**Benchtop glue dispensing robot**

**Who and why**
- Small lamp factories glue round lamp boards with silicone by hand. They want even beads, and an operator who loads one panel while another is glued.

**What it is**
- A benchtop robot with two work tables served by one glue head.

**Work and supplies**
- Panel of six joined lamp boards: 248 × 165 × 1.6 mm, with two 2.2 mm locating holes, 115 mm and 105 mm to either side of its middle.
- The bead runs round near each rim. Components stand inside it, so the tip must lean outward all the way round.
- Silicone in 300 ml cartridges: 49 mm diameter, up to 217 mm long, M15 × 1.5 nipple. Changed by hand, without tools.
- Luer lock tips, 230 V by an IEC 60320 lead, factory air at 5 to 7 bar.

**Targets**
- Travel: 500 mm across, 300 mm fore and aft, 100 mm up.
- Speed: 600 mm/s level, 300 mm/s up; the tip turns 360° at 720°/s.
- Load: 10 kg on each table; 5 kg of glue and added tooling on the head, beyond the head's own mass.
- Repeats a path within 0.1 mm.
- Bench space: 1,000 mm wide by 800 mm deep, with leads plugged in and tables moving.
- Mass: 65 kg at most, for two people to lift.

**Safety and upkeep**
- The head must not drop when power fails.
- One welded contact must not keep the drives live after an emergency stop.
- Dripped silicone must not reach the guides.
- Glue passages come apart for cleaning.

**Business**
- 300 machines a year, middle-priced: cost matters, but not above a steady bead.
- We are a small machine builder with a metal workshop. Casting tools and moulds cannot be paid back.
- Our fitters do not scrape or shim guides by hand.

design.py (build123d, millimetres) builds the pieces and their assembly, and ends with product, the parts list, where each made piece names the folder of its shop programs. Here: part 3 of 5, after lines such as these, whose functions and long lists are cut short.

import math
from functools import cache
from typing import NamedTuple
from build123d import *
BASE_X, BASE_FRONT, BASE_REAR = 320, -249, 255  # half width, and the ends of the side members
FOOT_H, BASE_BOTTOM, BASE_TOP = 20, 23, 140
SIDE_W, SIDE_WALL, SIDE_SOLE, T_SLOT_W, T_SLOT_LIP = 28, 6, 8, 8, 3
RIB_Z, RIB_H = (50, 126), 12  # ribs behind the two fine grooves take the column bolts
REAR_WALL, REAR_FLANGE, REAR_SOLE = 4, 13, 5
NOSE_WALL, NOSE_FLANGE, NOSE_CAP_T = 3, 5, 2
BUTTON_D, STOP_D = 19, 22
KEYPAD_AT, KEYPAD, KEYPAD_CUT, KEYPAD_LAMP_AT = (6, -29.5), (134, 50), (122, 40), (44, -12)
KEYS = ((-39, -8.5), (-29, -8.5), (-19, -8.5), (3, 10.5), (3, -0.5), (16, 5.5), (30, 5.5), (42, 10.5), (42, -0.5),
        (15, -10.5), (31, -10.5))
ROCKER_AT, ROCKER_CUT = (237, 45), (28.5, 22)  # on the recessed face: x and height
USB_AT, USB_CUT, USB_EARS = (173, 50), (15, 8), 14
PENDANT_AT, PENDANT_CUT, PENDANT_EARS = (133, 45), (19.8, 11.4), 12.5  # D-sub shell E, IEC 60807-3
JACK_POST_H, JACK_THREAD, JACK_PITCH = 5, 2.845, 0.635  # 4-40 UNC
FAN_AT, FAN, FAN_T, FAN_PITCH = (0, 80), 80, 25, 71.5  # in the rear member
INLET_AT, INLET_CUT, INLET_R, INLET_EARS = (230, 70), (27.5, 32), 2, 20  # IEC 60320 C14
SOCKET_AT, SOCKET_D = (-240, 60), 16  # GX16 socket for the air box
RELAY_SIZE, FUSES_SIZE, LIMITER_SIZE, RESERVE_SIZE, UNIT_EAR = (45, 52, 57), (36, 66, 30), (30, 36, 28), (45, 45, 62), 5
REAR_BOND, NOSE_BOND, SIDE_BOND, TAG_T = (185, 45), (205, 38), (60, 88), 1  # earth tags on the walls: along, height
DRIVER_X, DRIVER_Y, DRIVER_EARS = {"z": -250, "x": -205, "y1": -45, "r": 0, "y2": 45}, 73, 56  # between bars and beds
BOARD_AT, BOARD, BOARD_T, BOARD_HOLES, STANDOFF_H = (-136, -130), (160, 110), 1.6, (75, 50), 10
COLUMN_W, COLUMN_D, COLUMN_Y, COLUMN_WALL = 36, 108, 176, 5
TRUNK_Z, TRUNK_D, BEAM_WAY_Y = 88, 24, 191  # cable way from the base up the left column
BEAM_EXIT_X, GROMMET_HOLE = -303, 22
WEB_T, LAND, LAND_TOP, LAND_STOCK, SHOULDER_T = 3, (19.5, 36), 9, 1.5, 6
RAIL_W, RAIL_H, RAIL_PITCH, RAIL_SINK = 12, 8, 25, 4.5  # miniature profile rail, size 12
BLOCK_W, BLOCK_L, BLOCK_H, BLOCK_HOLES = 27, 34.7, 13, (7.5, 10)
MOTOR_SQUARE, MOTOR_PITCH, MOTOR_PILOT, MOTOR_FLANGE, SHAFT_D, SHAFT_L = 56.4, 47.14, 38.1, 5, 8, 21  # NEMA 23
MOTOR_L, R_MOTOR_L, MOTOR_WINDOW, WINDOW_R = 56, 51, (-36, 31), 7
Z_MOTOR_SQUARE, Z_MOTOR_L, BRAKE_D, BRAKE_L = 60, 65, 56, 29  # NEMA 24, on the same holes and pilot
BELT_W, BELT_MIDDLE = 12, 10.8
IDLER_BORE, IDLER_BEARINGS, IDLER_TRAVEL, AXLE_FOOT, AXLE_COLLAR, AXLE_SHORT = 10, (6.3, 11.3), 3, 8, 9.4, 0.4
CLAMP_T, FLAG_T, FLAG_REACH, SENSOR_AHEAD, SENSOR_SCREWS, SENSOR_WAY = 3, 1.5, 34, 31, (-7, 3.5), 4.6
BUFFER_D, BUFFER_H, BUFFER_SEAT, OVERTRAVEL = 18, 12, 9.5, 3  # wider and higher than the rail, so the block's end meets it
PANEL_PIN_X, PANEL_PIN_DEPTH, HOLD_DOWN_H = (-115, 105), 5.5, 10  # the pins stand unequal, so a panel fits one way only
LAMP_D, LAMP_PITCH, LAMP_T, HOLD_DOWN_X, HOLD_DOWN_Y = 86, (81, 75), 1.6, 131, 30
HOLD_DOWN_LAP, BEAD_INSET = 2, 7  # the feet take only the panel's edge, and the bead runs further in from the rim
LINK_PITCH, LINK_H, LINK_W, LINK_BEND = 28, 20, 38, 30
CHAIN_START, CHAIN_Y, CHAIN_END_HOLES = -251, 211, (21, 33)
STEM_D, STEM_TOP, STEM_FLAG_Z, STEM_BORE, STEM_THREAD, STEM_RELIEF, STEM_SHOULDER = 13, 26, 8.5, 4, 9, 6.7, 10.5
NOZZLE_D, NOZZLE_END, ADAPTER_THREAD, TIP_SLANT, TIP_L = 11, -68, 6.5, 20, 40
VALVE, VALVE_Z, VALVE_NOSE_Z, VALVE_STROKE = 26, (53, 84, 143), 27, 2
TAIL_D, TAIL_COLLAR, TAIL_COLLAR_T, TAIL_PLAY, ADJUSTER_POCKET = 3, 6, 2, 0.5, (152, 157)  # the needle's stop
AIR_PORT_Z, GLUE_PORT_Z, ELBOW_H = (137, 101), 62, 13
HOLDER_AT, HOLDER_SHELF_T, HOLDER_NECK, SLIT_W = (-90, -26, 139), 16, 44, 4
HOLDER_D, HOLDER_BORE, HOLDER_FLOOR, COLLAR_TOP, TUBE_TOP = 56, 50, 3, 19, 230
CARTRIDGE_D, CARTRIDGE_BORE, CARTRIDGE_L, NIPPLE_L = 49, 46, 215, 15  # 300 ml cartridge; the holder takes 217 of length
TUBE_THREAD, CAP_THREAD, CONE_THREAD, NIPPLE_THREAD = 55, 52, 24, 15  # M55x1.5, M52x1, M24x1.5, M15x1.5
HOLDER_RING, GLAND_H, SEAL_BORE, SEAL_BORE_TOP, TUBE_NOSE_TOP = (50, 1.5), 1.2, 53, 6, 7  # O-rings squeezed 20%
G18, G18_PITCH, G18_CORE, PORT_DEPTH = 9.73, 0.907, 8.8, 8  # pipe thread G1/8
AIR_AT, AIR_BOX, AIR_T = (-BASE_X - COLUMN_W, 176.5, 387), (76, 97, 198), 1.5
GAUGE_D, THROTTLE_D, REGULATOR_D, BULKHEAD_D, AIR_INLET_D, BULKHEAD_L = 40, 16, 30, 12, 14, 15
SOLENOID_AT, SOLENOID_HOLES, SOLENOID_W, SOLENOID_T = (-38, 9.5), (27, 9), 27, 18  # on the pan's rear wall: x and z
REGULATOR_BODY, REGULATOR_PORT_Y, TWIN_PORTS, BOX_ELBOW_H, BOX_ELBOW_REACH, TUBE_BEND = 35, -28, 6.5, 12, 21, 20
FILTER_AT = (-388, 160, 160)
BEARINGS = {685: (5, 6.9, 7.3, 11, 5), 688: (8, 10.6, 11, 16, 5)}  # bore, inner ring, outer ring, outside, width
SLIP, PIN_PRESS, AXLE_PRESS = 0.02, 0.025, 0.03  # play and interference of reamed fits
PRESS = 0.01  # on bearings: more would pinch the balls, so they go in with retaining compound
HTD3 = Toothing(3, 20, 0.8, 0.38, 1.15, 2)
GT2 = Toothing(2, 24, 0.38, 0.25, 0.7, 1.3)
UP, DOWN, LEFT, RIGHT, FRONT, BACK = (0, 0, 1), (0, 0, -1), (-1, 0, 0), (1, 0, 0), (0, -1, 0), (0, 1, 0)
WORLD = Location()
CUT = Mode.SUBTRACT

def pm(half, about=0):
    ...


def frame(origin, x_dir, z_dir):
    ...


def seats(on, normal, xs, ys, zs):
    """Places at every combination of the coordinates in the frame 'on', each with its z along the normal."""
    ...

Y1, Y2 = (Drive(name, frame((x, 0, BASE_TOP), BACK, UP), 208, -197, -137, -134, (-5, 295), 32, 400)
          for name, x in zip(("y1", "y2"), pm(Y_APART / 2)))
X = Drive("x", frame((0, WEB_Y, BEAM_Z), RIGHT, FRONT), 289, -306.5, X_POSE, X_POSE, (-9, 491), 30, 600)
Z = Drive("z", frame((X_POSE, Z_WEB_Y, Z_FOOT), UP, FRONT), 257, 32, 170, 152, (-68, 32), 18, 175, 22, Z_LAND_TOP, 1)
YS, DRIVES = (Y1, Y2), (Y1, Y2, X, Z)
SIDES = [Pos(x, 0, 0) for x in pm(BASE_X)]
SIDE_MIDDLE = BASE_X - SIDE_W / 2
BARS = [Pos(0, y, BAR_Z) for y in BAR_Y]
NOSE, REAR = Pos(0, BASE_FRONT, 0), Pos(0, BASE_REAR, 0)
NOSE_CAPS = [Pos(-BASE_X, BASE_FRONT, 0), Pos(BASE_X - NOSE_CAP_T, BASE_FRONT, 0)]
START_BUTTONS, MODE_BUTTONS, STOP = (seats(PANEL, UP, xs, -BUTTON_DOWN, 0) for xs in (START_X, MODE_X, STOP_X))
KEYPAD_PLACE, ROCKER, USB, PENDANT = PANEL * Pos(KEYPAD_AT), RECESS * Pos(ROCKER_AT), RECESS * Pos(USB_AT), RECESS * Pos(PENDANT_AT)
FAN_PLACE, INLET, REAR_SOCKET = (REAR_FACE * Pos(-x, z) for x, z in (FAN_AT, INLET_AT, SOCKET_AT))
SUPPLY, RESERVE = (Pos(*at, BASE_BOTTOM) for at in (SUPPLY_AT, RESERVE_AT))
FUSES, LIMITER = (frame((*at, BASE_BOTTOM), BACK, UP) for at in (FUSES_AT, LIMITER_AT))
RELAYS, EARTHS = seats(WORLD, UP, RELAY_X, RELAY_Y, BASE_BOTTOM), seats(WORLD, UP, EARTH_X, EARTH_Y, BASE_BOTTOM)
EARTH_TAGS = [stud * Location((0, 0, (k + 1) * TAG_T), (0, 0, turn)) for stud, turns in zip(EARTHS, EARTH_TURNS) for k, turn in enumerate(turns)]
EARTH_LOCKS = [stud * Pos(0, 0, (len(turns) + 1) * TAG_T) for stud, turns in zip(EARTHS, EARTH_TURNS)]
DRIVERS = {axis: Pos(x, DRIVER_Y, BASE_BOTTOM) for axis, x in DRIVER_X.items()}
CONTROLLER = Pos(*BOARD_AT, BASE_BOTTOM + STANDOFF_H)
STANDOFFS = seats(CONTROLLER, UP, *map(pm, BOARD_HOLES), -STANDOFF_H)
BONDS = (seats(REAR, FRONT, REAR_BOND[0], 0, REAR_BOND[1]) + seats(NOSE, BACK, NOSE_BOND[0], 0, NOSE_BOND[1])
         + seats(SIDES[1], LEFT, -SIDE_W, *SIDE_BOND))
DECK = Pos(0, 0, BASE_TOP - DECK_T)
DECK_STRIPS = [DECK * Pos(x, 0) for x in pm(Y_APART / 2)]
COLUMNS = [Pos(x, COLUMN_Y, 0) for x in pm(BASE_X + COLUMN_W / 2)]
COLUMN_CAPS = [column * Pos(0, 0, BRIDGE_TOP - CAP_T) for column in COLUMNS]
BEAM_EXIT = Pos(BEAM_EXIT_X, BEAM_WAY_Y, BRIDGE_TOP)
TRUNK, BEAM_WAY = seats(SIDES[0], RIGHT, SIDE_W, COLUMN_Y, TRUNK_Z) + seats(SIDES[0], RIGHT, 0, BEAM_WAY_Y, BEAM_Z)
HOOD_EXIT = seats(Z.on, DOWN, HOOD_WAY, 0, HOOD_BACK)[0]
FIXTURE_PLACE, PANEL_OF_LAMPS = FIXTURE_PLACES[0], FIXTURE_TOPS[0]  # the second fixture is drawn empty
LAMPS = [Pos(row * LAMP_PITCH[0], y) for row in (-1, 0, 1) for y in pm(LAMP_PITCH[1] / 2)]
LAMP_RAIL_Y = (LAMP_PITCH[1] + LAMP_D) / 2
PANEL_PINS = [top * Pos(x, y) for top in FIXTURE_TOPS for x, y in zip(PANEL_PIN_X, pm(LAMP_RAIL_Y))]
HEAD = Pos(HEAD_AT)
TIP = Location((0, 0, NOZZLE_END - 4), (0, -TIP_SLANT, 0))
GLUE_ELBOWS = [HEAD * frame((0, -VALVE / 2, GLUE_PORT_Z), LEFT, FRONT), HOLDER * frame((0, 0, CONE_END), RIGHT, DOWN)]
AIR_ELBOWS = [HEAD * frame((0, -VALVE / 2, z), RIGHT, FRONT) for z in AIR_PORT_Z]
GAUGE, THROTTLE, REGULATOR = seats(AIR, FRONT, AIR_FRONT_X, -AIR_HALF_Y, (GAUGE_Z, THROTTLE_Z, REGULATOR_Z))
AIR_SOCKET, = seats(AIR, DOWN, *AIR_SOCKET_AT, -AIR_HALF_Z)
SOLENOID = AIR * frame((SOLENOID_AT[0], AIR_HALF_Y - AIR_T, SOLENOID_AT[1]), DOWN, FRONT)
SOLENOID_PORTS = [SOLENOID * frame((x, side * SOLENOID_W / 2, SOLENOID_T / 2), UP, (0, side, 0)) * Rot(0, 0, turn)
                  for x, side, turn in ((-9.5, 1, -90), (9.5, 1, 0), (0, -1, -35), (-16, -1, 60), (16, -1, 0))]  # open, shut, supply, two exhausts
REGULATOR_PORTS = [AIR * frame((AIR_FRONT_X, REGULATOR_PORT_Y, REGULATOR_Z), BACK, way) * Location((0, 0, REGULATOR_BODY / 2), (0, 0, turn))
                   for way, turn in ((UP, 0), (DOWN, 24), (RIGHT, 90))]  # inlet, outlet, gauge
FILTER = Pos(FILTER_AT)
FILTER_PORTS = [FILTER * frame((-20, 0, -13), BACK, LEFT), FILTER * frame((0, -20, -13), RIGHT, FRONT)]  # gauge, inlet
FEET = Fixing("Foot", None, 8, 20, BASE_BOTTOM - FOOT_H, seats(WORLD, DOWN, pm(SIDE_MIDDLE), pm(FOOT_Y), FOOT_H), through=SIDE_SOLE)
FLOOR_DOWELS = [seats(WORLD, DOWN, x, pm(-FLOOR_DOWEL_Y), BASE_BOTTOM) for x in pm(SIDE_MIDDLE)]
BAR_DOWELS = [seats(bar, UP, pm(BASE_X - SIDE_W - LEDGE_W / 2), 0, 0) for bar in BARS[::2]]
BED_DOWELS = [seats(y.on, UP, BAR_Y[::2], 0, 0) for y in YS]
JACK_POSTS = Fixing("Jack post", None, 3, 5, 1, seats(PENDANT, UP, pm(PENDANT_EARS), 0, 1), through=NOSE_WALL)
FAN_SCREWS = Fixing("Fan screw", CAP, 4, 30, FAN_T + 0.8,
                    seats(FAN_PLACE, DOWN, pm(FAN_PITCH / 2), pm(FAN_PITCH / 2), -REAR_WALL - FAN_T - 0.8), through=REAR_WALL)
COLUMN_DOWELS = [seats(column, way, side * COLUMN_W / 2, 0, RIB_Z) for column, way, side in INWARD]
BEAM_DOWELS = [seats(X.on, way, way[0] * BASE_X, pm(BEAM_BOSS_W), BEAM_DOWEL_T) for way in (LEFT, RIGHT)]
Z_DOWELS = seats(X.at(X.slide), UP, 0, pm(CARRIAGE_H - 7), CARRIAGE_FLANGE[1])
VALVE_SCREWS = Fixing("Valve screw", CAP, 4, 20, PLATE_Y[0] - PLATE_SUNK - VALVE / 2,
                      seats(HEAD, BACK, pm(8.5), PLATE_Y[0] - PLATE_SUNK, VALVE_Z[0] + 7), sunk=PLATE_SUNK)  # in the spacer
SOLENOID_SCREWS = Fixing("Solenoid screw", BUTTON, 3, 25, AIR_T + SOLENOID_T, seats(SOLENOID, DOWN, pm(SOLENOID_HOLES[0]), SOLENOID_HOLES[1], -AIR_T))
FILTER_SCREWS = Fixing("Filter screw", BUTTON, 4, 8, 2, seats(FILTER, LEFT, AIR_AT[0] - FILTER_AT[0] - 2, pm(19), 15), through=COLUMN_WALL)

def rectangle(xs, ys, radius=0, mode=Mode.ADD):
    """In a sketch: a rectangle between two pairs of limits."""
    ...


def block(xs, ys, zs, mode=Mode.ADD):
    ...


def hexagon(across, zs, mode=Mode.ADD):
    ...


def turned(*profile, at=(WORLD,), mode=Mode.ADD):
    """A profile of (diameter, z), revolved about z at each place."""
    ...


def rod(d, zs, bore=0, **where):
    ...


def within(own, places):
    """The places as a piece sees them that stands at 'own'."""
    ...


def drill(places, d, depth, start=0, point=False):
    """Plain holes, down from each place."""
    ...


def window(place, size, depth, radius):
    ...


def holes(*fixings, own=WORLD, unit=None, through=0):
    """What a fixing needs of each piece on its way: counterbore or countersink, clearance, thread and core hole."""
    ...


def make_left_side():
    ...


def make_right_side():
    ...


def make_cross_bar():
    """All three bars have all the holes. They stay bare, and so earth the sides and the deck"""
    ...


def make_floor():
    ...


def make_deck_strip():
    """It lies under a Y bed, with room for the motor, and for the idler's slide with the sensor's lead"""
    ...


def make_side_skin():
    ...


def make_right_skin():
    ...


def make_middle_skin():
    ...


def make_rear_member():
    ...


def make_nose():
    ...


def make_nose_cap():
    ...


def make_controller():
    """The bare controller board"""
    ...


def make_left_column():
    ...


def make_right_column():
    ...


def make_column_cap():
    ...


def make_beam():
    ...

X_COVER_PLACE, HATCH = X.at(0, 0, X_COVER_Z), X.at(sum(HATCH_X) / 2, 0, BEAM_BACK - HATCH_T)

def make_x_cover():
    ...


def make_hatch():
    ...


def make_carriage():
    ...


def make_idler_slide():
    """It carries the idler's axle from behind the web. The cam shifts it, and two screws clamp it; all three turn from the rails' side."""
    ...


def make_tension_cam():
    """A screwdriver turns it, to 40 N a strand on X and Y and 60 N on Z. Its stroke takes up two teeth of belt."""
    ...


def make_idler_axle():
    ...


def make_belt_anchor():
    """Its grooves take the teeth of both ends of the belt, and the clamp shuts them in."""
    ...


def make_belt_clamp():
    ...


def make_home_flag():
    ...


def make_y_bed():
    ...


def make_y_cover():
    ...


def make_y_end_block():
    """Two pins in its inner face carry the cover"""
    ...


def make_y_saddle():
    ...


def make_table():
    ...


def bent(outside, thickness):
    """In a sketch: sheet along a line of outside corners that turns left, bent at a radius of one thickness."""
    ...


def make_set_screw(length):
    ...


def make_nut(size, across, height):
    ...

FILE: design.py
@cache
def make_ring(bore, d, height):
    """Washers, bearing rings and round panel nuts."""
    with BuildPart() as ring:
        rod(d, (0, height), bore)
    return ring.part


def make_inner_ring(size):
    bore, inner, _, _, width = BEARINGS[size]
    return make_ring(bore, inner, width)


def make_outer_ring(size):
    _, inner, _, outside, width = BEARINGS[size]
    with BuildPart() as ring:
        shield, lip = inner + 0.1, outside - 1.4
        turned((outside, 0), (outside, width), (lip, width), (lip, width - 0.3), (shield, width - 0.3), (shield, 0.3), (lip, 0.3), (lip, 0))
    return ring.part


@cache
def make_dowel(d, length):
    with BuildPart() as dowel:
        turned((0, 0), (0.8 * d, 0), (d, 0.1 * d), (d, length - 0.1 * d), (0.8 * d, length), (0, length))
    return dowel.part


def make_panel_pin():
    """Its point finds a hole that is laid up to 1 mm aside"""
    with BuildPart() as pin:
        turned((0, -PANEL_PIN_DEPTH), (2, -PANEL_PIN_DEPTH), (2, 2), (1.4, 3.3), (0.2, 4.5), (0, 4.5))
    return pin.part


def make_buffer():
    with BuildPart() as buffer:
        turned((4.2, 0), (11.5, 0), (11.5, 2), (BUFFER_D, 2), (BUFFER_D, BUFFER_H), (8.2, BUFFER_H), (8.2, BUFFER_SEAT), (4.2, BUFFER_SEAT))
    return buffer.part


def make_slot_cover():
    """Its legs stand on the slot's floor, and their barbs lie under the lips."""
    half, depth = T_SLOT_W / 2, BASE_TOP - RIB_Z[1] - RIB_H / 2
    with BuildPart() as cover:
        with BuildSketch(Plane.XZ.offset(-BASE_REAR)):
            Polygon((0, 0), (0, -1), (half - 1, -1), (half - 1, -depth), (half, -depth), (half, -T_SLOT_LIP - 1.5),
                    (half + 0.5, -T_SLOT_LIP), (half, -T_SLOT_LIP), (half, 0), align=None)
            mirror(about=Plane.YZ)
        extrude(amount=BASE_REAR - BASE_FRONT, dir=FRONT)
    return cover.part


def make_cable_tie(bundle):
    with BuildPart() as tie:
        rod(bundle + 2, pm(1.25), bundle)
        block(pm(2.5), (bundle / 2 + 0.3, bundle / 2 + 3.9), pm(2.35))
    return tie.part


def make_o_ring(bore, cord):
    with BuildPart() as ring:
        Torus((bore + cord) / 2, cord / 2)
    return ring.part


def make_foot():
    with BuildPart() as foot:
        turned((0, -20), (8, -20), (8, 0), (30, 0), (26, FOOT_H), (0, FOOT_H))
    return foot.part


def make_lock_nut():
    """M4, with a nylon insert."""
    with BuildPart() as nut:
        hexagon(7, (0, 3.2))
        rod(6.5, (3.2, 5))
        rod(4, (0, 5), mode=CUT)
    return nut.part


def make_cable_bush(length, wall):
    """Its barb catches behind the first wall."""
    d = TRUNK_D - 0.2
    with BuildPart() as bush:
        turned((21, 1.5), (28, 1.5), (28, 0), (d, 0), (d, -wall), (TRUNK_D + 0.8, -wall), (d, -wall - 2.5), (d, -length), (21, -length))
    return bush.part


def make_grommet():
    with BuildPart() as grommet:
        turned((18, 2), (27, 2), (27, 0), (GROMMET_HOLE, 0), (GROMMET_HOLE, -4), (25, -4), (25, -6), (18, -6))
    return grommet.part


def make_standoff():
    with BuildPart() as standoff:
        hexagon(5.5, (0, STANDOFF_H))
        rod(3, (0, STANDOFF_H), mode=CUT)
    return standoff.part


# ================================================================ Guides and drives
def rail_section(play=0):
    with BuildSketch(Plane.YZ) as section:
        rectangle(pm(RAIL_W / 2 + play), (0, RAIL_H + play))
        for side in (-1, 1):  # the ball grooves
            rectangle((side * (5 + play), side * RAIL_W), (4.4 + play, 6.4 - play), mode=CUT)
    return section.sketch


def make_rail(drive):
    with BuildPart() as rail:
        extrude(rail_section(), drive.rail / 2, both=True)
        turned((0, RAIL_H), (6, RAIL_H), (6, RAIL_H - RAIL_SINK), (3.5, RAIL_H - RAIL_SINK), (3.5, 0), (0, 0),
               at=[Pos(x, 0) for x in drive.rail_holes], mode=CUT)
    return rail.part


def make_block():
    with BuildPart() as carriage:
        block(pm(10.85), pm(BLOCK_W / 2), (3, BLOCK_H))
        block(pm(BLOCK_L / 2), pm(BLOCK_W / 2 - 0.3), (3, BLOCK_H - 0.4))  # end caps with wipers
        extrude(rail_section(0.03), BLOCK_L, both=True, mode=CUT)
        drill(seats(WORLD, UP, *map(pm, BLOCK_HOLES), BLOCK_H), 3, 3.5)
    return carriage.part


def make_motor(length, square=MOTOR_SQUARE, brake=0):
    with BuildPart() as motor:
        with BuildSketch() as outline:
            Rectangle(square, square)
            fillet(outline.vertices(), 4)
        extrude(amount=-length)
        with BuildSketch(Plane.XY.offset(-MOTOR_FLANGE)):  # the corners are cut back for the screws
            with GridLocations(MOTOR_PITCH + 10, MOTOR_PITCH + 10, 2, 2):
                RectangleRounded(19.6, 19.6, 4.8)
        extrude(amount=-length, mode=CUT)
        drill(seats(WORLD, UP, pm(MOTOR_PITCH / 2), pm(MOTOR_PITCH / 2), 0), 5.1, MOTOR_FLANGE)
        rod(MOTOR_PILOT, (0, 1.6))
        block((-square / 2 - 5, 0), pm(8), (2 - length, 12 - length))  # keyed socket for the lead
        if brake:
            rod(BRAKE_D, (-length - brake, -length))
        turned((0, 1.6), (SHAFT_D + 0.06, 1.6), (SHAFT_D + 0.06, -20.1), (0, -20.1), mode=CUT)
    return motor.part


def make_motor_shaft():
    with BuildPart() as shaft:
        turned((0, -20), (SHAFT_D, -20), (SHAFT_D, SHAFT_L - 0.5), (SHAFT_D - 1, SHAFT_L), (0, SHAFT_L))
        block((3.5, SHAFT_D), pm(SHAFT_D), (SHAFT_L - 15, SHAFT_L), CUT)
    return shaft.part


def toothed_wheel(form, face):
    outside = 2 * (form.radius - form.land)
    with BuildSketch() as teeth:
        Circle(outside / 2)
        with PolarLocations(outside / 2, form.teeth):
            SlotOverall(2 * form.tooth + 0.3, form.groove, mode=CUT)
    extrude(teeth.sketch, face / 2, both=True)
    for side in (-1, 1):
        rod(2 * form.radius + 3.8, (side * face / 2, side * (face / 2 + 1)))


def make_idler():
    with BuildPart() as idler:
        toothed_wheel(HTD3, BELT_W + 0.6)
        rod(IDLER_BORE, pm(BELT_W), mode=CUT)
        rod(BEARINGS[685][3] - PRESS, (IDLER_BEARINGS[0] - BELT_MIDDLE, BELT_W), mode=CUT)
    return idler.part


def make_pulley(form, face, hub=0):
    """Flanged, with a set screw in its hub or, if it has none, between its teeth."""
    outside = 2 * form.radius
    with BuildPart() as pulley:
        toothed_wheel(form, face)
        if hub:
            rod(16, (-face / 2 - 1 - hub, -face / 2 - 1))
        rod(SHAFT_D + SLIP, pm(face + hub), mode=CUT)
        drill(seats(WORLD, RIGHT, outside, 0, -8 if hub else 0), 3, outside)
    return pulley.part


def make_belt(form, centres, zs):
    """Round the motor's pulley at the origin and a second wheel on -x."""
    half = centres + math.pi * form.radius

    def at(along, above):
        side, along = (1, -1)[along % (2 * half) >= half], along % half
        turn, radius = max(along - centres, 0) / form.radius, form.radius + above
        return side * (centres / 2 - min(along, centres) - radius * math.sin(turn)) - centres / 2, side * radius * math.cos(turn)

    root, crest = 0.47 * form.groove, 0.22 * form.groove
    tooth = ((-root, 0), (-crest, form.tooth), (crest, form.tooth), (root, 0))
    with BuildPart() as belt:
        with BuildSketch(Plane.XY.offset(zs[0])):
            with Locations((-centres / 2, 0)):
                SlotCenterToCenter(centres, 2 * (form.radius + form.back))
            Polygon(*[at(k * form.pitch + u, -form.land - h) for k in range(round(2 * half / form.pitch)) for u, h in tooth], align=None, mode=CUT)
        extrude(amount=zs[1] - zs[0])
    return belt.part


def make_drive_belt(drive):
    return make_belt(HTD3, drive.motor - drive.idler, pm(BELT_W / 2, BELT_MIDDLE))


def make_sensor():
    with BuildPart() as sensor:
        block(pm(3), pm(6.5), (0, 15))
        block(pm(3), pm(2.5), (3.5, 15), CUT)
        block((-11, 0), pm(6.5), (0, 2.5))
        drill(seats(WORLD, UP, SENSOR_SCREWS[0], pm(SENSOR_SCREWS[1]), 2.5), 3.2, 2.5)
    return sensor.part


# ================================================================ Drag chain
OUTER_PLATE, INNER_PLATE, LINK_STUD = (16.6, LINK_W / 2), (14, 16.4), 6


def chain_plates(outline, ys):
    for side in (-1, 1):
        extrude(Plane.XZ.offset(-side * ys[0]) * outline, ys[1] - ys[0], dir=(0, side, 0))


def chain_studs(x):
    for way in (FRONT, BACK):
        rod(LINK_STUD, (INNER_PLATE[0], OUTER_PLATE[1]), at=seats(WORLD, way, x, 0, 0))


def link_plate(pin, far, hole):
    """Round about its own pin, and hollowed round the next link's."""
    with BuildSketch() as plate:
        rectangle((pin, far + 6.5 * (pin - far) / LINK_PITCH), pm(LINK_H / 2))
        with Locations((far, 0)):
            Circle(LINK_H / 2 + 0.2, mode=CUT)
        with Locations((pin, 0)):
            Circle(LINK_H / 2)
            if hole:
                Circle(LINK_STUD / 2 + 0.1, mode=CUT)
    return plate.sketch


def make_chain_link():
    with BuildPart() as link:
        block(pm(3.5, LINK_PITCH / 2), pm(LINK_W / 2), pm(LINK_H / 2))
        block(pm(5, LINK_PITCH / 2), pm(INNER_PLATE[1]), pm(LINK_H / 2))
        block((0, LINK_PITCH), pm(INNER_PLATE[0]), pm(LINK_H / 2 - 2), CUT)
        block((0, 10.3), pm(LINK_W), pm(LINK_H / 2 - 2), CUT)
        block((3, LINK_PITCH - 3), pm(INNER_PLATE[0] - 0.2), (LINK_H / 2 - 1.2, LINK_H / 2))  # lid on the inside of the bend
        chain_plates(link_plate(0, LINK_PITCH, True), OUTER_PLATE)
        chain_plates(link_plate(LINK_PITCH, 0, False), INNER_PLATE)
        chain_studs(LINK_PITCH)
    return link.part


def make_chain_end(fixed):
    plates, reach = INNER_PLATE if fixed else OUTER_PLATE, CHAIN_END_HOLES[1] + 5
    with BuildSketch() as cheek:
        Polygon((0, -LINK_H / 2), (0, LINK_H / 2), (-14, LINK_H / 2), (-reach, -4), (-reach, -LINK_H / 2), align=None)
        Circle(LINK_H / 2)
        if not fixed:
            Circle(LINK_STUD / 2 + 0.1, mode=CUT)
    with BuildPart() as end:
        block((-reach, -12), pm(plates[1]), (-LINK_H / 2, 3 - LINK_H / 2))
        chain_plates(cheek.sketch, plates)
        if fixed:
            chain_studs(0)
        drill(seats(WORLD, UP, [-x for x in CHAIN_END_HOLES], 0, 0), 4.5, LINK_H)
    return end.part


# ================================================================ Switches and electrics
def make_button_body():
    with BuildPart() as body:
        turned((0, -30), (17.5, -30), (17.5, -16), (BUTTON_D, -16), (BUTTON_D, 0), (22, 0), (22, 1), (19, 2), (14.6, 2), (14.6, -7), (0, -7))
        for x in pm(4):
            block(pm(0.3, x), pm(1.4), (-37, -30))
    return body.part


def make_button_cap():
    with BuildPart() as cap:
        turned((0, -4.5), (14.5, -4.5), (14.5, 1.7), (13.9, 2), (0, 2))
    return cap.part


def make_stop_body():
    with BuildPart() as body:
        turned((0, -32), (20, -32), (20, -14), (STOP_D, -14), (STOP_D, 0), (30, 0), (30, 5), (26, 10), (16.1, 10), (16.1, -6), (0, -6))
        for x in pm(5):
            for y in pm(4):
                block(pm(0.4, x), pm(1.4, y), (-39, -32))
    return body.part


def make_stop_head():
    with BuildPart() as head:
        turned((0, -2), (16, -2), (16, 14), (32, 14), (32, 26), (0, 26))
        fillet(head.edges().sort_by(Axis.Z)[-1], 6)
    return head.part


def snap_in(cut, depth, radius):
    """The body of a unit that snaps into the nose, with a barb at each end."""
    with BuildSketch() as outline:
        RectangleRounded(cut[0] - 0.3, cut[1] - 0.3, radius)
    extrude(outline.sketch, -depth)
    with BuildSketch(Plane.XZ) as barbs:
        Polygon((cut[0] / 2 - 0.2, -NOSE_WALL), (cut[0] / 2 + 0.5, -NOSE_WALL), (cut[0] / 2 - 0.2, -NOSE_WALL - 7), align=None)
        mirror(about=Plane.YZ)
    extrude(barbs.sketch, cut[1] / 5, both=True)


def make_rocker_case():
    with BuildPart() as case:
        with BuildSketch():
            RectangleRounded(31, 25, 1)
        extrude(amount=2.2)
        snap_in(ROCKER_CUT, 17, 2.5)
        block(pm(12.5), pm(9.6), (-7, 3), CUT)
        rod(1.3, pm(10.4), at=seats(WORLD, BACK, 0, 0, 1.1), mode=CUT)
        for x in pm(5):
            for y in pm(5.5):
                block(pm(0.4, x), pm(3.15, y), (-26, -17))
    return case.part


def make_rocker():
    with BuildPart() as rocker:
        with BuildSketch(Plane.XZ):
            Polygon((-12, -1), (11.5, -2), (11.5, 5.6), (0, 2.6), (-12, 2.6), align=None)
        extrude(amount=9.4, both=True)
        rod(1.2, pm(10.3), at=seats(WORLD, BACK, 0, 0, 1.1))
    return rocker.part


KEYPAD_FACE, DISPLAY = 3, ((-47, -15), (1.5, 13.5))


def make_keypad_case():
    with BuildPart() as case:
        with BuildSketch():
            RectangleRounded(*KEYPAD, 4)
        extrude(amount=KEYPAD_FACE + 0.4)
        chamfer(case.faces().sort_by(Axis.Z)[-1].edges(), 1)
        window(Pos(0, 0, KEYPAD_FACE + 0.4), (106, 38), 1.4, 2)
        snap_in(KEYPAD_CUT, 14, 4)
    return case.part


def make_keypad_foil():
    with BuildPart() as foil:
        with BuildSketch(Plane.XY.offset(KEYPAD_FACE)):
            RectangleRounded(106, 38, 2)
            rectangle(*DISPLAY, mode=CUT)
        extrude(amount=-1)
    return foil.part


def make_display():
    with BuildPart() as display:
        block(*DISPLAY, (KEYPAD_FACE - 1, KEYPAD_FACE))
    return display.part


def make_key():
    with BuildPart() as key:
        with BuildSketch():
            RectangleRounded(8, 7.5, 1.5)
        extrude(amount=0.6)
    return key.part


def make_usb_socket():
    with BuildPart() as socket:
        block(pm(USB_EARS + 4), pm(5), (-NOSE_WALL - 7, -NOSE_WALL))
        block(pm(9), pm(5), (-NOSE_WALL - 22, -NOSE_WALL))
        block(pm(6.8), pm(3), (-NOSE_WALL, 0))
        block(pm(6.25), pm(2.55), (-9, 0), CUT)
        drill(seats(WORLD, UP, pm(USB_EARS), 0, -NOSE_WALL), 3, 7)
    return socket.part


def make_pendant_socket():
    with BuildPart() as socket:
        block(pm(15.4), pm(6.25), (0, 1))
        with BuildSketch():
            RectangleRounded(16.4, 8, 2.5)
        extrude(amount=7)
        with BuildSketch():
            RectangleRounded(19.3, 10.7, 2.5)
        extrude(amount=-10)
        drill(seats(WORLD, UP, pm(PENDANT_EARS), 0, 1), 3.1, 1)
    return socket.part


def make_jack_post():
    with BuildPart() as post:
        hexagon(4.75, (0, JACK_POST_H))
        rod(3, (-JACK_POSTS.length, 0))
        rod(JACK_THREAD, (0.7, JACK_POST_H), mode=CUT)
    return post.part


def make_pendant_plug():
    face = 1 + JACK_POST_H
    with BuildPart() as plug:
        for size, zs in (((17.8, 9.4), (1.2, face)), ((33, 15), (face, 16)), ((18.6, 15), (16, 38))):
            with BuildSketch(Plane.XY.offset(zs[0])):
                RectangleRounded(*size, 3)
            extrude(amount=zs[1] - zs[0])
        turned((0, 38), (12, 38), (8.5, 52), (0, 52))
        for z in (40, 43, 46, 49):  # ribs of the strain relief
            rod(13, (z, z + 1.2), 7.5, mode=CUT)
        window(Pos(0, 0, 7), (16.36, 7.96), 6, 2.48)
        drill(seats(WORLD, UP, pm(PENDANT_EARS), 0, 16), 3, 16 - face)
    return plug.part


def make_thumb_screw():
    with BuildPart() as screw:
        turned((0, 1.7), (JACK_THREAD, 1.7), (JACK_THREAD, 15), (5.5, 15), (5.5, 43), (0, 43))
        with BuildSketch(Plane.XY.offset(30)), PolarLocations(2.9, 8):
            Circle(0.6)
        extrude(amount=13, mode=CUT)
    return screw.part


def make_fan():
    with BuildPart() as fan:
        with BuildSketch(Plane.XY.offset(-REAR_WALL)):
            RectangleRounded(FAN, FAN, 4)
            Circle(38.2, mode=CUT)
            with GridLocations(FAN_PITCH, FAN_PITCH, 2, 2):
                Circle(2.15, mode=CUT)
        extrude(amount=-FAN_T)
        rod(32, (-REAR_WALL - FAN_T + 1, -REAR_WALL - 1))
        for xs, ys in ((pm(39), pm(1.5)), (pm(1.5), pm(39))):
            block(xs, ys, (-REAR_WALL - 3.5, -REAR_WALL - 1))
        with PolarLocations(26, 7), Locations(Location((0, 0, -REAR_WALL - 15), (40, 0, 0))):
            Box(21.5, 20, 1)
    return fan.part


def make_inlet():
    with BuildPart() as inlet:
        with BuildSketch():
            RectangleRounded(50, 36, 6)
        extrude(amount=3)
        with BuildSketch():
            RectangleRounded(INLET_CUT[0] - 0.4, INLET_CUT[1] - 0.4, INLET_R)
        extrude(amount=-24)
        block(pm(12.2), (-3, 13.5), (-14, 3), CUT)
        for x, y in ((-7, 3), (0, 7), (7, 3)):
            block(pm(1, x), pm(2, y), (-14, -1))
            block(pm(0.4, x), pm(2.4, y), (-32, -24))
        drill(seats(WORLD, UP, pm(INLET_EARS), 0, 3), 3.4, 3)
    return inlet.part


def make_round_socket():
    with BuildPart() as socket:
        turned((0, -18), (12, -18), (12, -11), (SOCKET_D, -11), (SOCKET_D, 0), (19, 0), (19, 2), (SOCKET_D, 2), (SOCKET_D, 8), (0, 8))
    return socket.part


def make_round_plug():
    with BuildPart() as plug:
        turned((SOCKET_D, 2.5), (18.5, 2.5), (18.5, 12), (15, 12), (15, 24), (10, 32), (0, 32), (0, 8), (SOCKET_D, 8))
    return plug.part


def make_supply():
    with BuildPart() as supply:
        block(pm(107.5), pm(57.5), (0, 30))
        block((92, 107.5), pm(57.5), (16, 30), CUT)
        rod(7, (16, 18), at=[Pos(100, 9.5 * k) for k in range(-4, 5)])
        drill(seats(WORLD, DOWN, pm(75), pm(25), 0), 4, 4)
    return supply.part


def make_driver():
    with BuildPart() as driver:
        block(pm(17), pm(DRIVER_EARS + 4), (0, 3))
        block(pm(17), pm(50), (0, 75.5))
        for k in range(7):  # cooling fins
            block((-17, -9), pm(50), (9 + 9 * k, 15 + 9 * k), CUT)
        for ys in ((-36, -12), (-8, 22)):  # plug-in terminals: signals with alarm, and supply with motor
            block((2, 13), ys, (75.5, 85))
        drill(seats(WORLD, UP, 0, pm(DRIVER_EARS), 3), 3.5, 3)
    return driver.part


def make_floor_unit(size, terminals, linked=()):
    """Relay, fuse block, inrush limiter or reserve: a case on a flange, with its terminals on top"""
    width, length, height = size
    with BuildPart() as unit:
        block(pm(width / 2), pm(length / 2 + UNIT_EAR + 4), (0, 2))
        block(pm(width / 2), pm(length / 2), (0, height - 2))
        rod(6, (height - 2, height), at=[Pos(*at) for at in terminals])
        if linked:  # a copper bar feeds these terminals together
            (x, first), (_, last) = linked[0], linked[-1]
            block(pm(2, x), (first, last), (height - 2, height - 1))
        drill(seats(WORLD, UP, 0, pm(length / 2 + UNIT_EAR), 2), 3.5, 2)
    return unit.part


RELAY_TERMINALS = [(x, y) for y in pm(19) for x in (-16, 0, 16)]  # coil, mirror contact, main contact
FUSE_TERMINALS = [(x, y) for x in pm(12) for y in range(-27, 28, 9)]  # the minus bar and six ways: in, then out
DRIVE_FEED = FUSE_TERMINALS[2:7]  # the inputs of the five drivers' ways
LIMITER_TERMINALS = ((0, -12), (0, 12), (-10, 0))  # in, out, and minus for its relay


def make_earth_tag():
    with BuildPart() as tag:
        rod(8.5, (0, TAG_T))
        block((-16, 0), pm(2), (0, TAG_T))
        block((-16, -8), pm(2), (0, 4))
        rod(4.3, (0, TAG_T), mode=CUT)
    return tag.part


# ================================================================ Glue path and air
def make_valve_block():
    """Suck-back valve: its head shuts upward against the seat, which draws the last drop in"""
    low, high = VALVE_Z[:2]
    with BuildPart() as body:
        block(pm(VALVE / 2), pm(VALVE / 2), (low, high))
        turned((0, low), (14, low), (14, low - 6), (12, low - 7), (12, VALVE_NOSE_Z), (5, VALVE_NOSE_Z), (5, STEM_TOP - 9), (4.4, STEM_TOP - 10), (0, STEM_TOP - 10))
        turned((0, high), (4.04, high), (4.04, 72), (6, 72), (6, 58), (4, 58), (4, 54), (8, 54), (8, 45), (3.5, 45), (3.5, 0), (0, 0), mode=CUT)
        turned((0, 0), (G18, 0), (G18, -7), (5, -7), (5, -VALVE / 2), (0, -VALVE / 2), at=within(HEAD, GLUE_ELBOWS[:1]), mode=CUT)
        holes(VALVE_SCREWS, own=HEAD)
        drill(seats(WORLD, LEFT, -VALVE / 2, pm(7), 71), 3.3, 6)  # for mounting by the side
    return body.part


def make_valve_cylinder():
    low, high = VALVE_Z[1:]
    with BuildPart() as cylinder:
        block(pm(VALVE / 2), pm(VALVE / 2), (low, high))
        chamfer(cylinder.edges().filter_by(Axis.Z), 1)
        turned((0, low), (4.04, low), (4.04, low + 13), (14, low + 13), (14, high - 3), (8, high - 3), (8, high), (0, high), mode=CUT)
        turned((0, 0), (5, 0), (5, -4.5), (2.5, -4.5), (2.5, -VALVE / 2), (0, -VALVE / 2), at=within(HEAD, AIR_ELBOWS), mode=CUT)
        drill(seats(WORLD, FRONT, 0, -VALVE / 2, low + 3.5), 2.5, 8)  # weep hole between the seals
    return cylinder.part


def make_valve_needle():
    """It opens downward, until the collar on its tail lands in the adjuster"""
    collar = ADJUSTER_POCKET[0] + VALVE_STROKE
    with BuildPart() as needle:
        turned((0, 50.5), (5.5, 52), (5.5, 54), (2, 54), (2, 68), (4, 70), (4, 116), (13.96, 116), (13.96, 122),
               (TAIL_D, 122), (TAIL_D, collar), (0, collar))
        rod(TAIL_COLLAR, (collar, collar + TAIL_COLLAR_T))
    return needle.part


def make_valve_adjuster():
    """Screwed out, it shortens the needle's stroke."""
    top = VALVE_Z[2]
    with BuildPart() as adjuster:
        turned((0, top - 3), (8, top - 3), (8, top + 3.5), (17, top + 3.5), (17, top + 6), (8, top + 6), (8, top + 7.5),
               (17, top + 7.5), (17, top + 17), (15, top + 18), (0, top + 18))
        rod(TAIL_D + TAIL_PLAY, (top - 3, ADJUSTER_POCKET[0]), mode=CUT)
        rod(TAIL_COLLAR + TAIL_PLAY, ADJUSTER_POCKET, mode=CUT)
        with BuildSketch(Plane.XY.offset(top)), PolarLocations(8.7, 20):  # knob and lock disc are knurled
            Circle(0.7)
        extrude(amount=18, mode=CUT)
    return adjuster.part


def make_elbow(thread, stud, height, body, reach, tube, nut=0):
    """Its stud points down, its tube leaves along x."""
    along = seats(WORLD, RIGHT, 0, 0, height)
    with BuildPart() as elbow:
        rod(thread, (-stud, 0))
        hexagon(body + 1, (0, 3.5))
        rod(body - 1, (0, height + body / 2))
        rod(body - 2, (0, reach), at=along)
        rod(body + 0.5, (reach - 10, reach), at=along)
        if nut:
            with BuildSketch(Plane.YZ.offset(reach - 9)), Locations((0, height)):
                RegularPolygon(nut / 2, 6, major_radius=False)
            extrude(amount=7)
        rod(tube, (reach - 9, reach), at=along, mode=CUT)
        rod(thread / 2, (0, reach), at=along, mode=CUT)
        rod(thread / 2 + 0.5, (-stud, height + thread / 4 + 0.5), mode=CUT)
    return elbow.part


def make_gauge_elbow():
    """An elbow with a female thread."""
    with BuildPart() as elbow:
        hexagon(14, (0, 9))
        rod(11, (0, BOX_ELBOW_H + 10))
        along = seats(WORLD, RIGHT, 0, 0, BOX_ELBOW_H + 4)
        rod(10.5, (0, BOX_ELBOW_REACH), at=along)
        turned((0, 0), (4, 0), (4, 12), (6, 12), (6, BOX_ELBOW_REACH), (0, BOX_ELBOW_REACH), at=along, mode=CUT)
        turned((0, 0), (G18, 0), (G18, 7), (5, 7), (5, BOX_ELBOW_H + 7), (0, BOX_ELBOW_H + 7), mode=CUT)
    return elbow.part


def make_air_inlet():
    with BuildPart() as inlet:
        hexagon(17, (0, 4))
        turned((0, -BULKHEAD_L), (AIR_INLET_D, -BULKHEAD_L), (AIR_INLET_D, 9), (9, 9), (9, 10.5), (11.5, 10.5), (11.5, 12), (0, 12))
        turned((0, 12), (6, 12), (6, 0), (4.5, 0), (4.5, PORT_DEPTH - BULKHEAD_L), (G18, PORT_DEPTH - BULKHEAD_L), (G18, -BULKHEAD_L),
               (0, -BULKHEAD_L), mode=CUT)
    return inlet.part


def make_inlet_branch():
    with BuildPart() as branch:
        rod(G18, (-6, 0))
        hexagon(13, (0, 3))
        with BuildSketch(Plane.XY.offset(3)):
            SlotCenterToCenter(2 * TWIN_PORTS, 12.5)
        extrude(amount=24)
        rod(4, (-6, 8), mode=CUT)
        block(pm(TWIN_PORTS + 1.5), pm(2.2), (7, 12), CUT)
        drill(seats(WORLD, UP, pm(TWIN_PORTS), 0, 27), 6, 15)
    return branch.part


def make_port_silencer():
    with BuildPart() as silencer:
        hexagon(12, (0, 4))
        turned((6, -6), (G18, -6), (G18, 7), (0, 7), (0, 0), (6, 0))
    return silencer.part


GLUE_ELBOW_REACH = 21


def make_glue_tube():
    with BuildPart() as tube:
        rod(8, (GLUE_ELBOW_REACH - 9, -HOLDER_AT[0] - GLUE_ELBOW_REACH + 9), 6)
    return tube.part


def make_push_in():
    with BuildPart() as fitting:
        hexagon(13, (0, 5))
        turned((0, -6), (G18, -6), (G18, 0), (11.8, 0), (11.8, 16), (9, 16), (9, 17.5), (11.5, 17.5), (11.5, 19), (0, 19))
        turned((0, 19), (6, 19), (6, 4), (4.5, 4), (4.5, -6), (0, -6), mode=CUT)
    return fitting.part


LUER_THREAD, LUER_LOCK = 7.8, (-6, -10)  # Luer lock with its 6% cone, ISO 80369-7


def make_luer_adapter():
    with BuildPart() as adapter:
        turned((0, NOZZLE_END + 5), (5, NOZZLE_END + 5), (5, NOZZLE_END), (10, NOZZLE_END), (10, NOZZLE_END - 4), (0, NOZZLE_END - 4))
        turned((0, 2), (8.5, 2), (8.5, -4), (9.6, -5), (9.6, LUER_LOCK[1]), (LUER_THREAD, LUER_LOCK[1]), (LUER_THREAD, -5.5),
               (4.33, -5.5), (3.94, -12), (0, -12), at=[TIP])
        rod(2.4, (NOZZLE_END - 4.3, NOZZLE_END + 5), mode=CUT)
        rod(2.2, (-12, 0.5), at=[TIP], mode=CUT)
    return adapter.part


def make_tip():
    with BuildPart() as tip:
        turned((4.29, LUER_LOCK[0]), *[(LUER_THREAD, z) for z in LUER_LOCK], (6.7, LUER_LOCK[1]), (6.4, -13), (1.5, -TIP_L), (0.84, -TIP_L), (3.81, -14))
    return tip.part

def make_cartridge():
    top, nipple = HOLDER_FLOOR + CARTRIDGE_L, HOLDER_FLOOR - NIPPLE_L
    with BuildPart() as cartridge:
        turned((10, nipple), (NIPPLE_THREAD, nipple), (NIPPLE_THREAD, HOLDER_FLOOR), (CARTRIDGE_D, HOLDER_FLOOR), (CARTRIDGE_D, top),
               (CARTRIDGE_BORE, top), (CARTRIDGE_BORE, HOLDER_FLOOR + 2), (10, HOLDER_FLOOR + 2))
        rod(CARTRIDGE_BORE + 1, (top - 30, top - 28))
    return cartridge.part


def make_clamp_handle():
    with BuildPart() as handle:
        turned((0, -25), (5, -25), (5, 0), (9, 0), (9, 10), (11, 12), (11, 19), (0, 19))
        with BuildSketch(Plane.XY.offset(13)):
            SlotOverall(32, 9, rotation=40)
        extrude(amount=6)
    return handle.part


def make_gauge_case(d, depth):
    with BuildPart() as case:
        turned((0, -depth), (d, -depth), (d, 0), (d + 6, 0), (d + 6, 4), (d + 3, 6), (d - 2, 6), (d - 2, 1), (0, 1))
        rod(G18, (-depth - 14, -depth))
    return case.part


def make_dial(d):
    with BuildPart() as dial:
        rod(d - 2, (1, 2))
        with BuildSketch(Plane.XY.offset(2)):
            with PolarLocations(d / 2 - 5, 11, -45, 297):
                Rectangle(4, 0.6)
        extrude(amount=-0.3, mode=CUT)
        rod(1.5, (2, 3.2))
    return dial.part


def make_gauge_hand():
    with BuildPart() as hand:
        with BuildSketch(Plane.XY.offset(2)):
            Polygon((-7, -1.2), (14, -0.2), (14, 0.2), (-7, 1.2), align=None)
            Circle(2.2)
            Circle(0.77, mode=CUT)
        extrude(amount=1)
    return hand.part


def make_throttle():
    with BuildPart() as throttle:
        block(pm(13), pm(11), (-AIR_T - 22, -AIR_T))
        drill(seats(WORLD, DOWN, pm(TWIN_PORTS), 0, -AIR_T - 22), 6, 14)
        turned((0, -AIR_T), (THROTTLE_D, -AIR_T), (THROTTLE_D, 5), (12, 5), (12, 7), (15, 7), (15, 17), (13, 18), (0, 18))
    return throttle.part


def make_regulator():
    with BuildPart() as regulator:
        block(pm(REGULATOR_BODY / 2), pm(REGULATOR_BODY / 2), (-AIR_T - 38, -AIR_T))
        drill(within(REGULATOR, REGULATOR_PORTS), G18, PORT_DEPTH)
        turned((0, -AIR_T), (REGULATOR_D, -AIR_T), (REGULATOR_D, 8), (27, 8), (26, 27), (24, 28), (0, 28))
        with BuildSketch(Plane.XY.offset(12)), PolarLocations(13.6, 12):
            Circle(1.1)
        extrude(amount=16, mode=CUT)
    return regulator.part


def make_bulkhead():
    with BuildPart() as bulkhead:
        hexagon(14, (0, 4))
        turned((0, -BULKHEAD_L), (BULKHEAD_D, -BULKHEAD_L), (BULKHEAD_D, 9), (9, 9), (9, 10.5), (11.5, 10.5), (11.5, 12), (0, 12))
        turned((0, 12), (6, 12), (6, 0), (4.5, 0), (4.5, -3), (6, -3), (6, -BULKHEAD_L), (0, -BULKHEAD_L), mode=CUT)
    return bulkhead.part


def make_silencer():
    with BuildPart() as silencer:
        hexagon(14, (0, 3))
        turned((0, 3), (BULKHEAD_D, 3), (BULKHEAD_D, -BULKHEAD_L), (6, -BULKHEAD_L), (6, 0), (0, 0))
    return silencer.part


def make_solenoid_valve():
    with BuildPart() as valve:
        block((-35, 42), pm(SOLENOID_W / 2), (0, SOLENOID_T))
        block((42, 68), pm(13), (0.5, SOLENOID_T - 0.5))
        block((47, 63), (0, 33), (1, SOLENOID_T - 1))  # the coil's plug
        drill(within(SOLENOID, SOLENOID_PORTS), G18, PORT_DEPTH)
        drill(within(SOLENOID, SOLENOID_SCREWS.places), 3.3, SOLENOID_SCREWS.grip)
    return valve.part


def make_filter_bracket():
    wall = AIR_AT[0] - FILTER_AT[0]
    with BuildPart() as bracket:
        with BuildSketch(Plane.XZ):
            bent([(-19, 0), (wall, 0), (wall, 22)], 2)
        extrude(amount=25, both=True)
        rod(28.4, (0, 2), mode=CUT)
        holes(FILTER_SCREWS, own=FILTER)
    return bracket.part


def make_filter_body():
    with BuildPart() as body:
        block(pm(20), pm(20), (-32, 0))
        chamfer(body.edges().filter_by(Axis.Z), 4)
        turned((0, 0), (28, 0), (28, 10), (25, 10), (24, 37), (21, 39), (0, 39))
        rod(30, (-38, -32))
        rod(12, (0, 32), 6, at=seats(WORLD, BACK, 0, 0, -13))
        drill(within(FILTER, FILTER_PORTS), G18, 7)
    return body.part


def make_filter_bowl():
    with BuildPart() as bowl:
        turned((34, -32), (34, -74), (22, -84), (8, -84), (8, -96), (0, -96), (0, -81), (20, -81), (30, -73), (30, -32))
    return bowl.part


def make_slide_valve():
    with BuildPart() as valve:
        turned((0, -6), (G18, -6), (G18, 0), (14, 0), (14, 10), (25, 10), (25, 19), (22, 21), (22, 29), (25, 31), (25, 40),
               (G18, 40), (G18, 33), (0, 33))
    return valve.part


def make_lamp_panel():
    """The work: six round lamp boards between two breakaway rails."""
    with BuildPart() as panel:
        with BuildSketch():
            with Locations(*LAMPS):
                Circle(LAMP_D / 2)
            for y in pm(LAMP_RAIL_Y):
                rectangle(pm(1.5 * LAMP_PITCH[0]), pm(2, y))
        extrude(amount=LAMP_T)
        drill(within(PANEL_OF_LAMPS, PANEL_PINS), 2.2, -LAMP_T)
    return panel.part


def make_lamp_part():
    with BuildPart() as part:
        block(pm(3), pm(4), (0, 2.2))
    return part.part


def make_hold_down_post():
    with BuildPart() as post:
        turned((3.2, 0), (9, 0), (9, LAMP_T), (5.5, LAMP_T), (5.5, HOLD_DOWN_H - 1), (7.5, HOLD_DOWN_H - 1), (7.5, HOLD_DOWN_H), (3.2, HOLD_DOWN_H))
    return post.part


def make_hold_down():
    """A spring inside presses its foot on the work, outside the bead; half a turn frees the panel."""
    reach = HOLD_DOWN_X - LAMP_PITCH[0] - LAMP_D / 2 + HOLD_DOWN_LAP
    with BuildPart() as clamp:
        block(pm(5), pm(9), (LAMP_T, HOLD_DOWN_H + 1))
        block((-reach, 0), pm(4), (LAMP_T, LAMP_T + 2))
        rod(5.6, (0, HOLD_DOWN_H), mode=CUT)
        rod(7.7, (HOLD_DOWN_H - 1, HOLD_DOWN_H + 1), mode=CUT)
    return clamp.part


# ================================================================ Assembly
if __name__ == "__main__":
    rail_block, chain_link, pulley, shaft = make_block(), make_chain_link(), make_pulley(HTD3, BELT_W + 0.6), make_motor_shaft()
    motor, y_belt, y_rail, x_rail, z_rail = make_motor(MOTOR_L), make_drive_belt(Y1), make_rail(Y1), make_rail(X), make_rail(Z)
    cross_bar, nose_cap, column_cap, foot, driver = make_cross_bar(), make_nose_cap(), make_column_cap(), make_foot(), make_driver()
    y_bed, y_cover, y_end, y_saddle, table = make_y_bed(), make_y_cover(), make_y_end_block(), make_y_saddle(), make_table()
    idler, axle, anchor, belt_clamp, flag = make_idler(), make_idler_axle(), make_belt_anchor(), make_belt_clamp(), make_home_flag()
    button, button_cap, key, standoff, buffer = make_button_body(), make_button_cap(), make_key(), make_standoff(), make_buffer()
    sensor, set_screw, grommet, r_pulley = make_sensor(), make_set_screw(4), make_grommet(), make_pulley(GT2, 7, 7)
    lamp_part, hold_down, bulkhead, socket, plug = make_lamp_part(), make_hold_down(), make_bulkhead(), make_round_socket(), make_round_plug()
    glue_elbow, air_elbow = make_elbow(G18, 6, ELBOW_H, 12, GLUE_ELBOW_REACH, 8, 13), make_elbow(5, 4, 9, 10, 20, 6)
    small_outer, large_outer = make_outer_ring(685), make_outer_ring(688)
    idler_slide, cam, relay, slot_cover = make_idler_slide(), make_tension_cam(), make_floor_unit(RELAY_SIZE, RELAY_TERMINALS), make_slot_cover()
    box_elbow, cable_tie, panel_pin = make_elbow(G18, 6, BOX_ELBOW_H, 12, BOX_ELBOW_REACH, 6), make_cable_tie(14), make_panel_pin()
    jack_post, thumb_screw, holder_ring = make_jack_post(), make_thumb_screw(), make_o_ring(*HOLDER_RING)

    def behind(places, wall):
        """Where the nut of a panel fitting sits."""
        return [place * frame((0, 0, -wall), RIGHT, DOWN) for place in places]

    def rails(*drives):
        return [d.at(d.rail_middle, y, d.land) for d in drives for y in pm(d.rail_y)]

    idler_rings = [d.at(d.idler, 0, z) for d in DRIVES for z in IDLER_BEARINGS]
    filter_gauge, filter_inlet = FILTER_PORTS[0] * Pos(0, 0, 20), FILTER_PORTS[1]
    push_in, earth_tag, hold_down_post, deck_strip = make_push_in(), make_earth_tag(), make_hold_down_post(), make_deck_strip()

    assembly = Compound(children=[
        make_floor(),  # Floor-1
        SIDES[0] * make_left_side(),  # Left side-1
        SIDES[1] * make_right_side(),  # Right side-1
        *[at * cross_bar for at in BARS],  # Cross bar
        *[at * Pos(0, 0, -7) * make_dowel(5, 12) for unit in FLOOR_DOWELS + BAR_DOWELS for at in unit],  # Frame dowel
        *[at * Pos(0, 0, WEB_T + 0.5 - 12) * make_dowel(5, 12) for unit in BED_DOWELS for at in unit],  # Bed dowel
        *[Pos(x, 0, BASE_TOP) * slot_cover for x in pm(SIDE_MIDDLE)],  # Slot cover
        REAR * make_rear_member(),  # Rear member-1
        NOSE * make_nose(),  # Nose-1
        *[at * nose_cap for at in NOSE_CAPS],  # Nose cap
        *[at * deck_strip for at in DECK_STRIPS],  # Deck strip
        DECK * make_side_skin(),  # Side skin-1
        DECK * make_right_skin(),  # Right skin-1
        DECK * make_middle_skin(),  # Middle skin-1
        *[at * foot for at in FEET.places],  # Foot
        *[at * button for at in START_BUTTONS],  # Start button
        *[at * button for at in MODE_BUTTONS],  # Mode button
        *[at * button_cap for at in START_BUTTONS],  # Start cap
        *[at * button_cap for at in MODE_BUTTONS],  # Mode cap
        *[at * make_nut(BUTTON_D, 22, 3) for at in behind(START_BUTTONS + MODE_BUTTONS, NOSE_WALL)],  # Button nut
        STOP[0] * make_stop_body(),  # Stop button-1
        STOP[0] * make_stop_head(),  # Stop head-1
        behind(STOP, NOSE_WALL)[0] * make_ring(STOP_D, 27, 5),  # Stop nut-1
        KEYPAD_PLACE * make_keypad_case(),  # Keypad-1
        KEYPAD_PLACE * make_keypad_foil(),  # Keypad foil-1
        KEYPAD_PLACE * make_display(),  # Display-1
        *[KEYPAD_PLACE * Pos(*at, KEYPAD_FACE) * key for at in KEYS],  # Key
        KEYPAD_PLACE * Pos(*KEYPAD_LAMP_AT, KEYPAD_FACE) * make_ring(0, 3.5, 0.4),  # Keypad lamp-1
        ROCKER * make_rocker_case(),  # Mains switch-1
        ROCKER * make_rocker(),  # Rocker-1
        USB * make_usb_socket(),  # USB socket-1
        PENDANT * make_pendant_socket(),  # Pendant socket-1
        PENDANT * make_pendant_plug(),  # Pendant plug-1
        *[at * jack_post for at in JACK_POSTS.places],  # Jack post
        *[at * thumb_screw for at in JACK_POSTS.places],  # Thumb screw
        FAN_PLACE * make_fan(),  # Fan-1
        *[at * Pos(0, 0, -0.8) * make_ring(4.3, 9, 0.8) for at in FAN_SCREWS.places],  # Fan washer
        INLET * make_inlet(),  # Mains inlet-1
        *[at * socket for at in (REAR_SOCKET, AIR_SOCKET)],  # Valve lead socket
        *[at * plug for at in (REAR_SOCKET, AIR_SOCKET)],  # Valve lead plug
        *[at * make_nut(SOCKET_D, 19, 3) for at in behind([REAR_SOCKET], REAR_WALL) + behind([AIR_SOCKET], AIR_T)],  # Socket nut
        SUPPLY * make_supply(),  # Power supply-1
        *[at * driver for at in DRIVERS.values()],  # Stepper driver
        *[at * relay for at in RELAYS],  # Stop relay
        FUSES * make_floor_unit(FUSES_SIZE, FUSE_TERMINALS, DRIVE_FEED),  # Fuse block-1
        LIMITER * make_floor_unit(LIMITER_SIZE, LIMITER_TERMINALS),  # Inrush limiter-1
        RESERVE * make_floor_unit(RESERVE_SIZE, [(0, y) for y in pm(12)]),  # Z reserve-1
        *[at * make_ring(4.3, 8, TAG_T) for at in BONDS + EARTHS],  # Earth washer
        *[at * earth_tag for at in [bond * Pos(0, 0, TAG_T) for bond in BONDS] + EARTH_TAGS],  # Earth tag
        *[at * make_ring(4.1, 7.6, 0.9) for at in EARTH_LOCKS],  # Earth lock washer
        *[at * Pos(0, 0, 0.9) * make_nut(4, 7, 3.2) for at in EARTH_LOCKS],  # Earth nut
        *[at * standoff for at in STANDOFFS],  # Standoff
        CONTROLLER * make_controller(),  # Controller board-1

        COLUMNS[0] * make_left_column(),  # Left column-1
        COLUMNS[1] * make_right_column(),  # Right column-1
        *[at * Pos(0, 0, -7) * make_dowel(6, 12) for unit in COLUMN_DOWELS for at in unit],  # Column dowel
        *[at * column_cap for at in COLUMN_CAPS],  # Column cap
        X.on * make_beam(),  # Beam-1
        *[at * Pos(0, 0, -7) * make_dowel(6, 12) for unit in BEAM_DOWELS for at in unit],  # Beam dowel
        X_COVER_PLACE * make_x_cover(),  # X cover-1
        HATCH * make_hatch(),  # Motor hatch-1
        X.at(X.slide) * make_carriage(),  # X carriage-1
        *[at * Pos(0, 0, -6) * make_dowel(5, 10) for at in Z_DOWELS],  # Z unit dowel
        *[at * grommet for at in (BEAM_EXIT, HOOD_EXIT)],  # Grommet
        TRUNK * make_cable_bush(SIDE_W + COLUMN_WALL + 1, SIDE_WALL),  # Trunk bush-1
        BEAM_WAY * make_cable_bush(COLUMN_WALL + 3, COLUMN_WALL),  # Beam bush-1

        *[y.on * y_bed for y in YS],  # Y bed
        *[y.on * y_cover for y in YS],  # Y cover
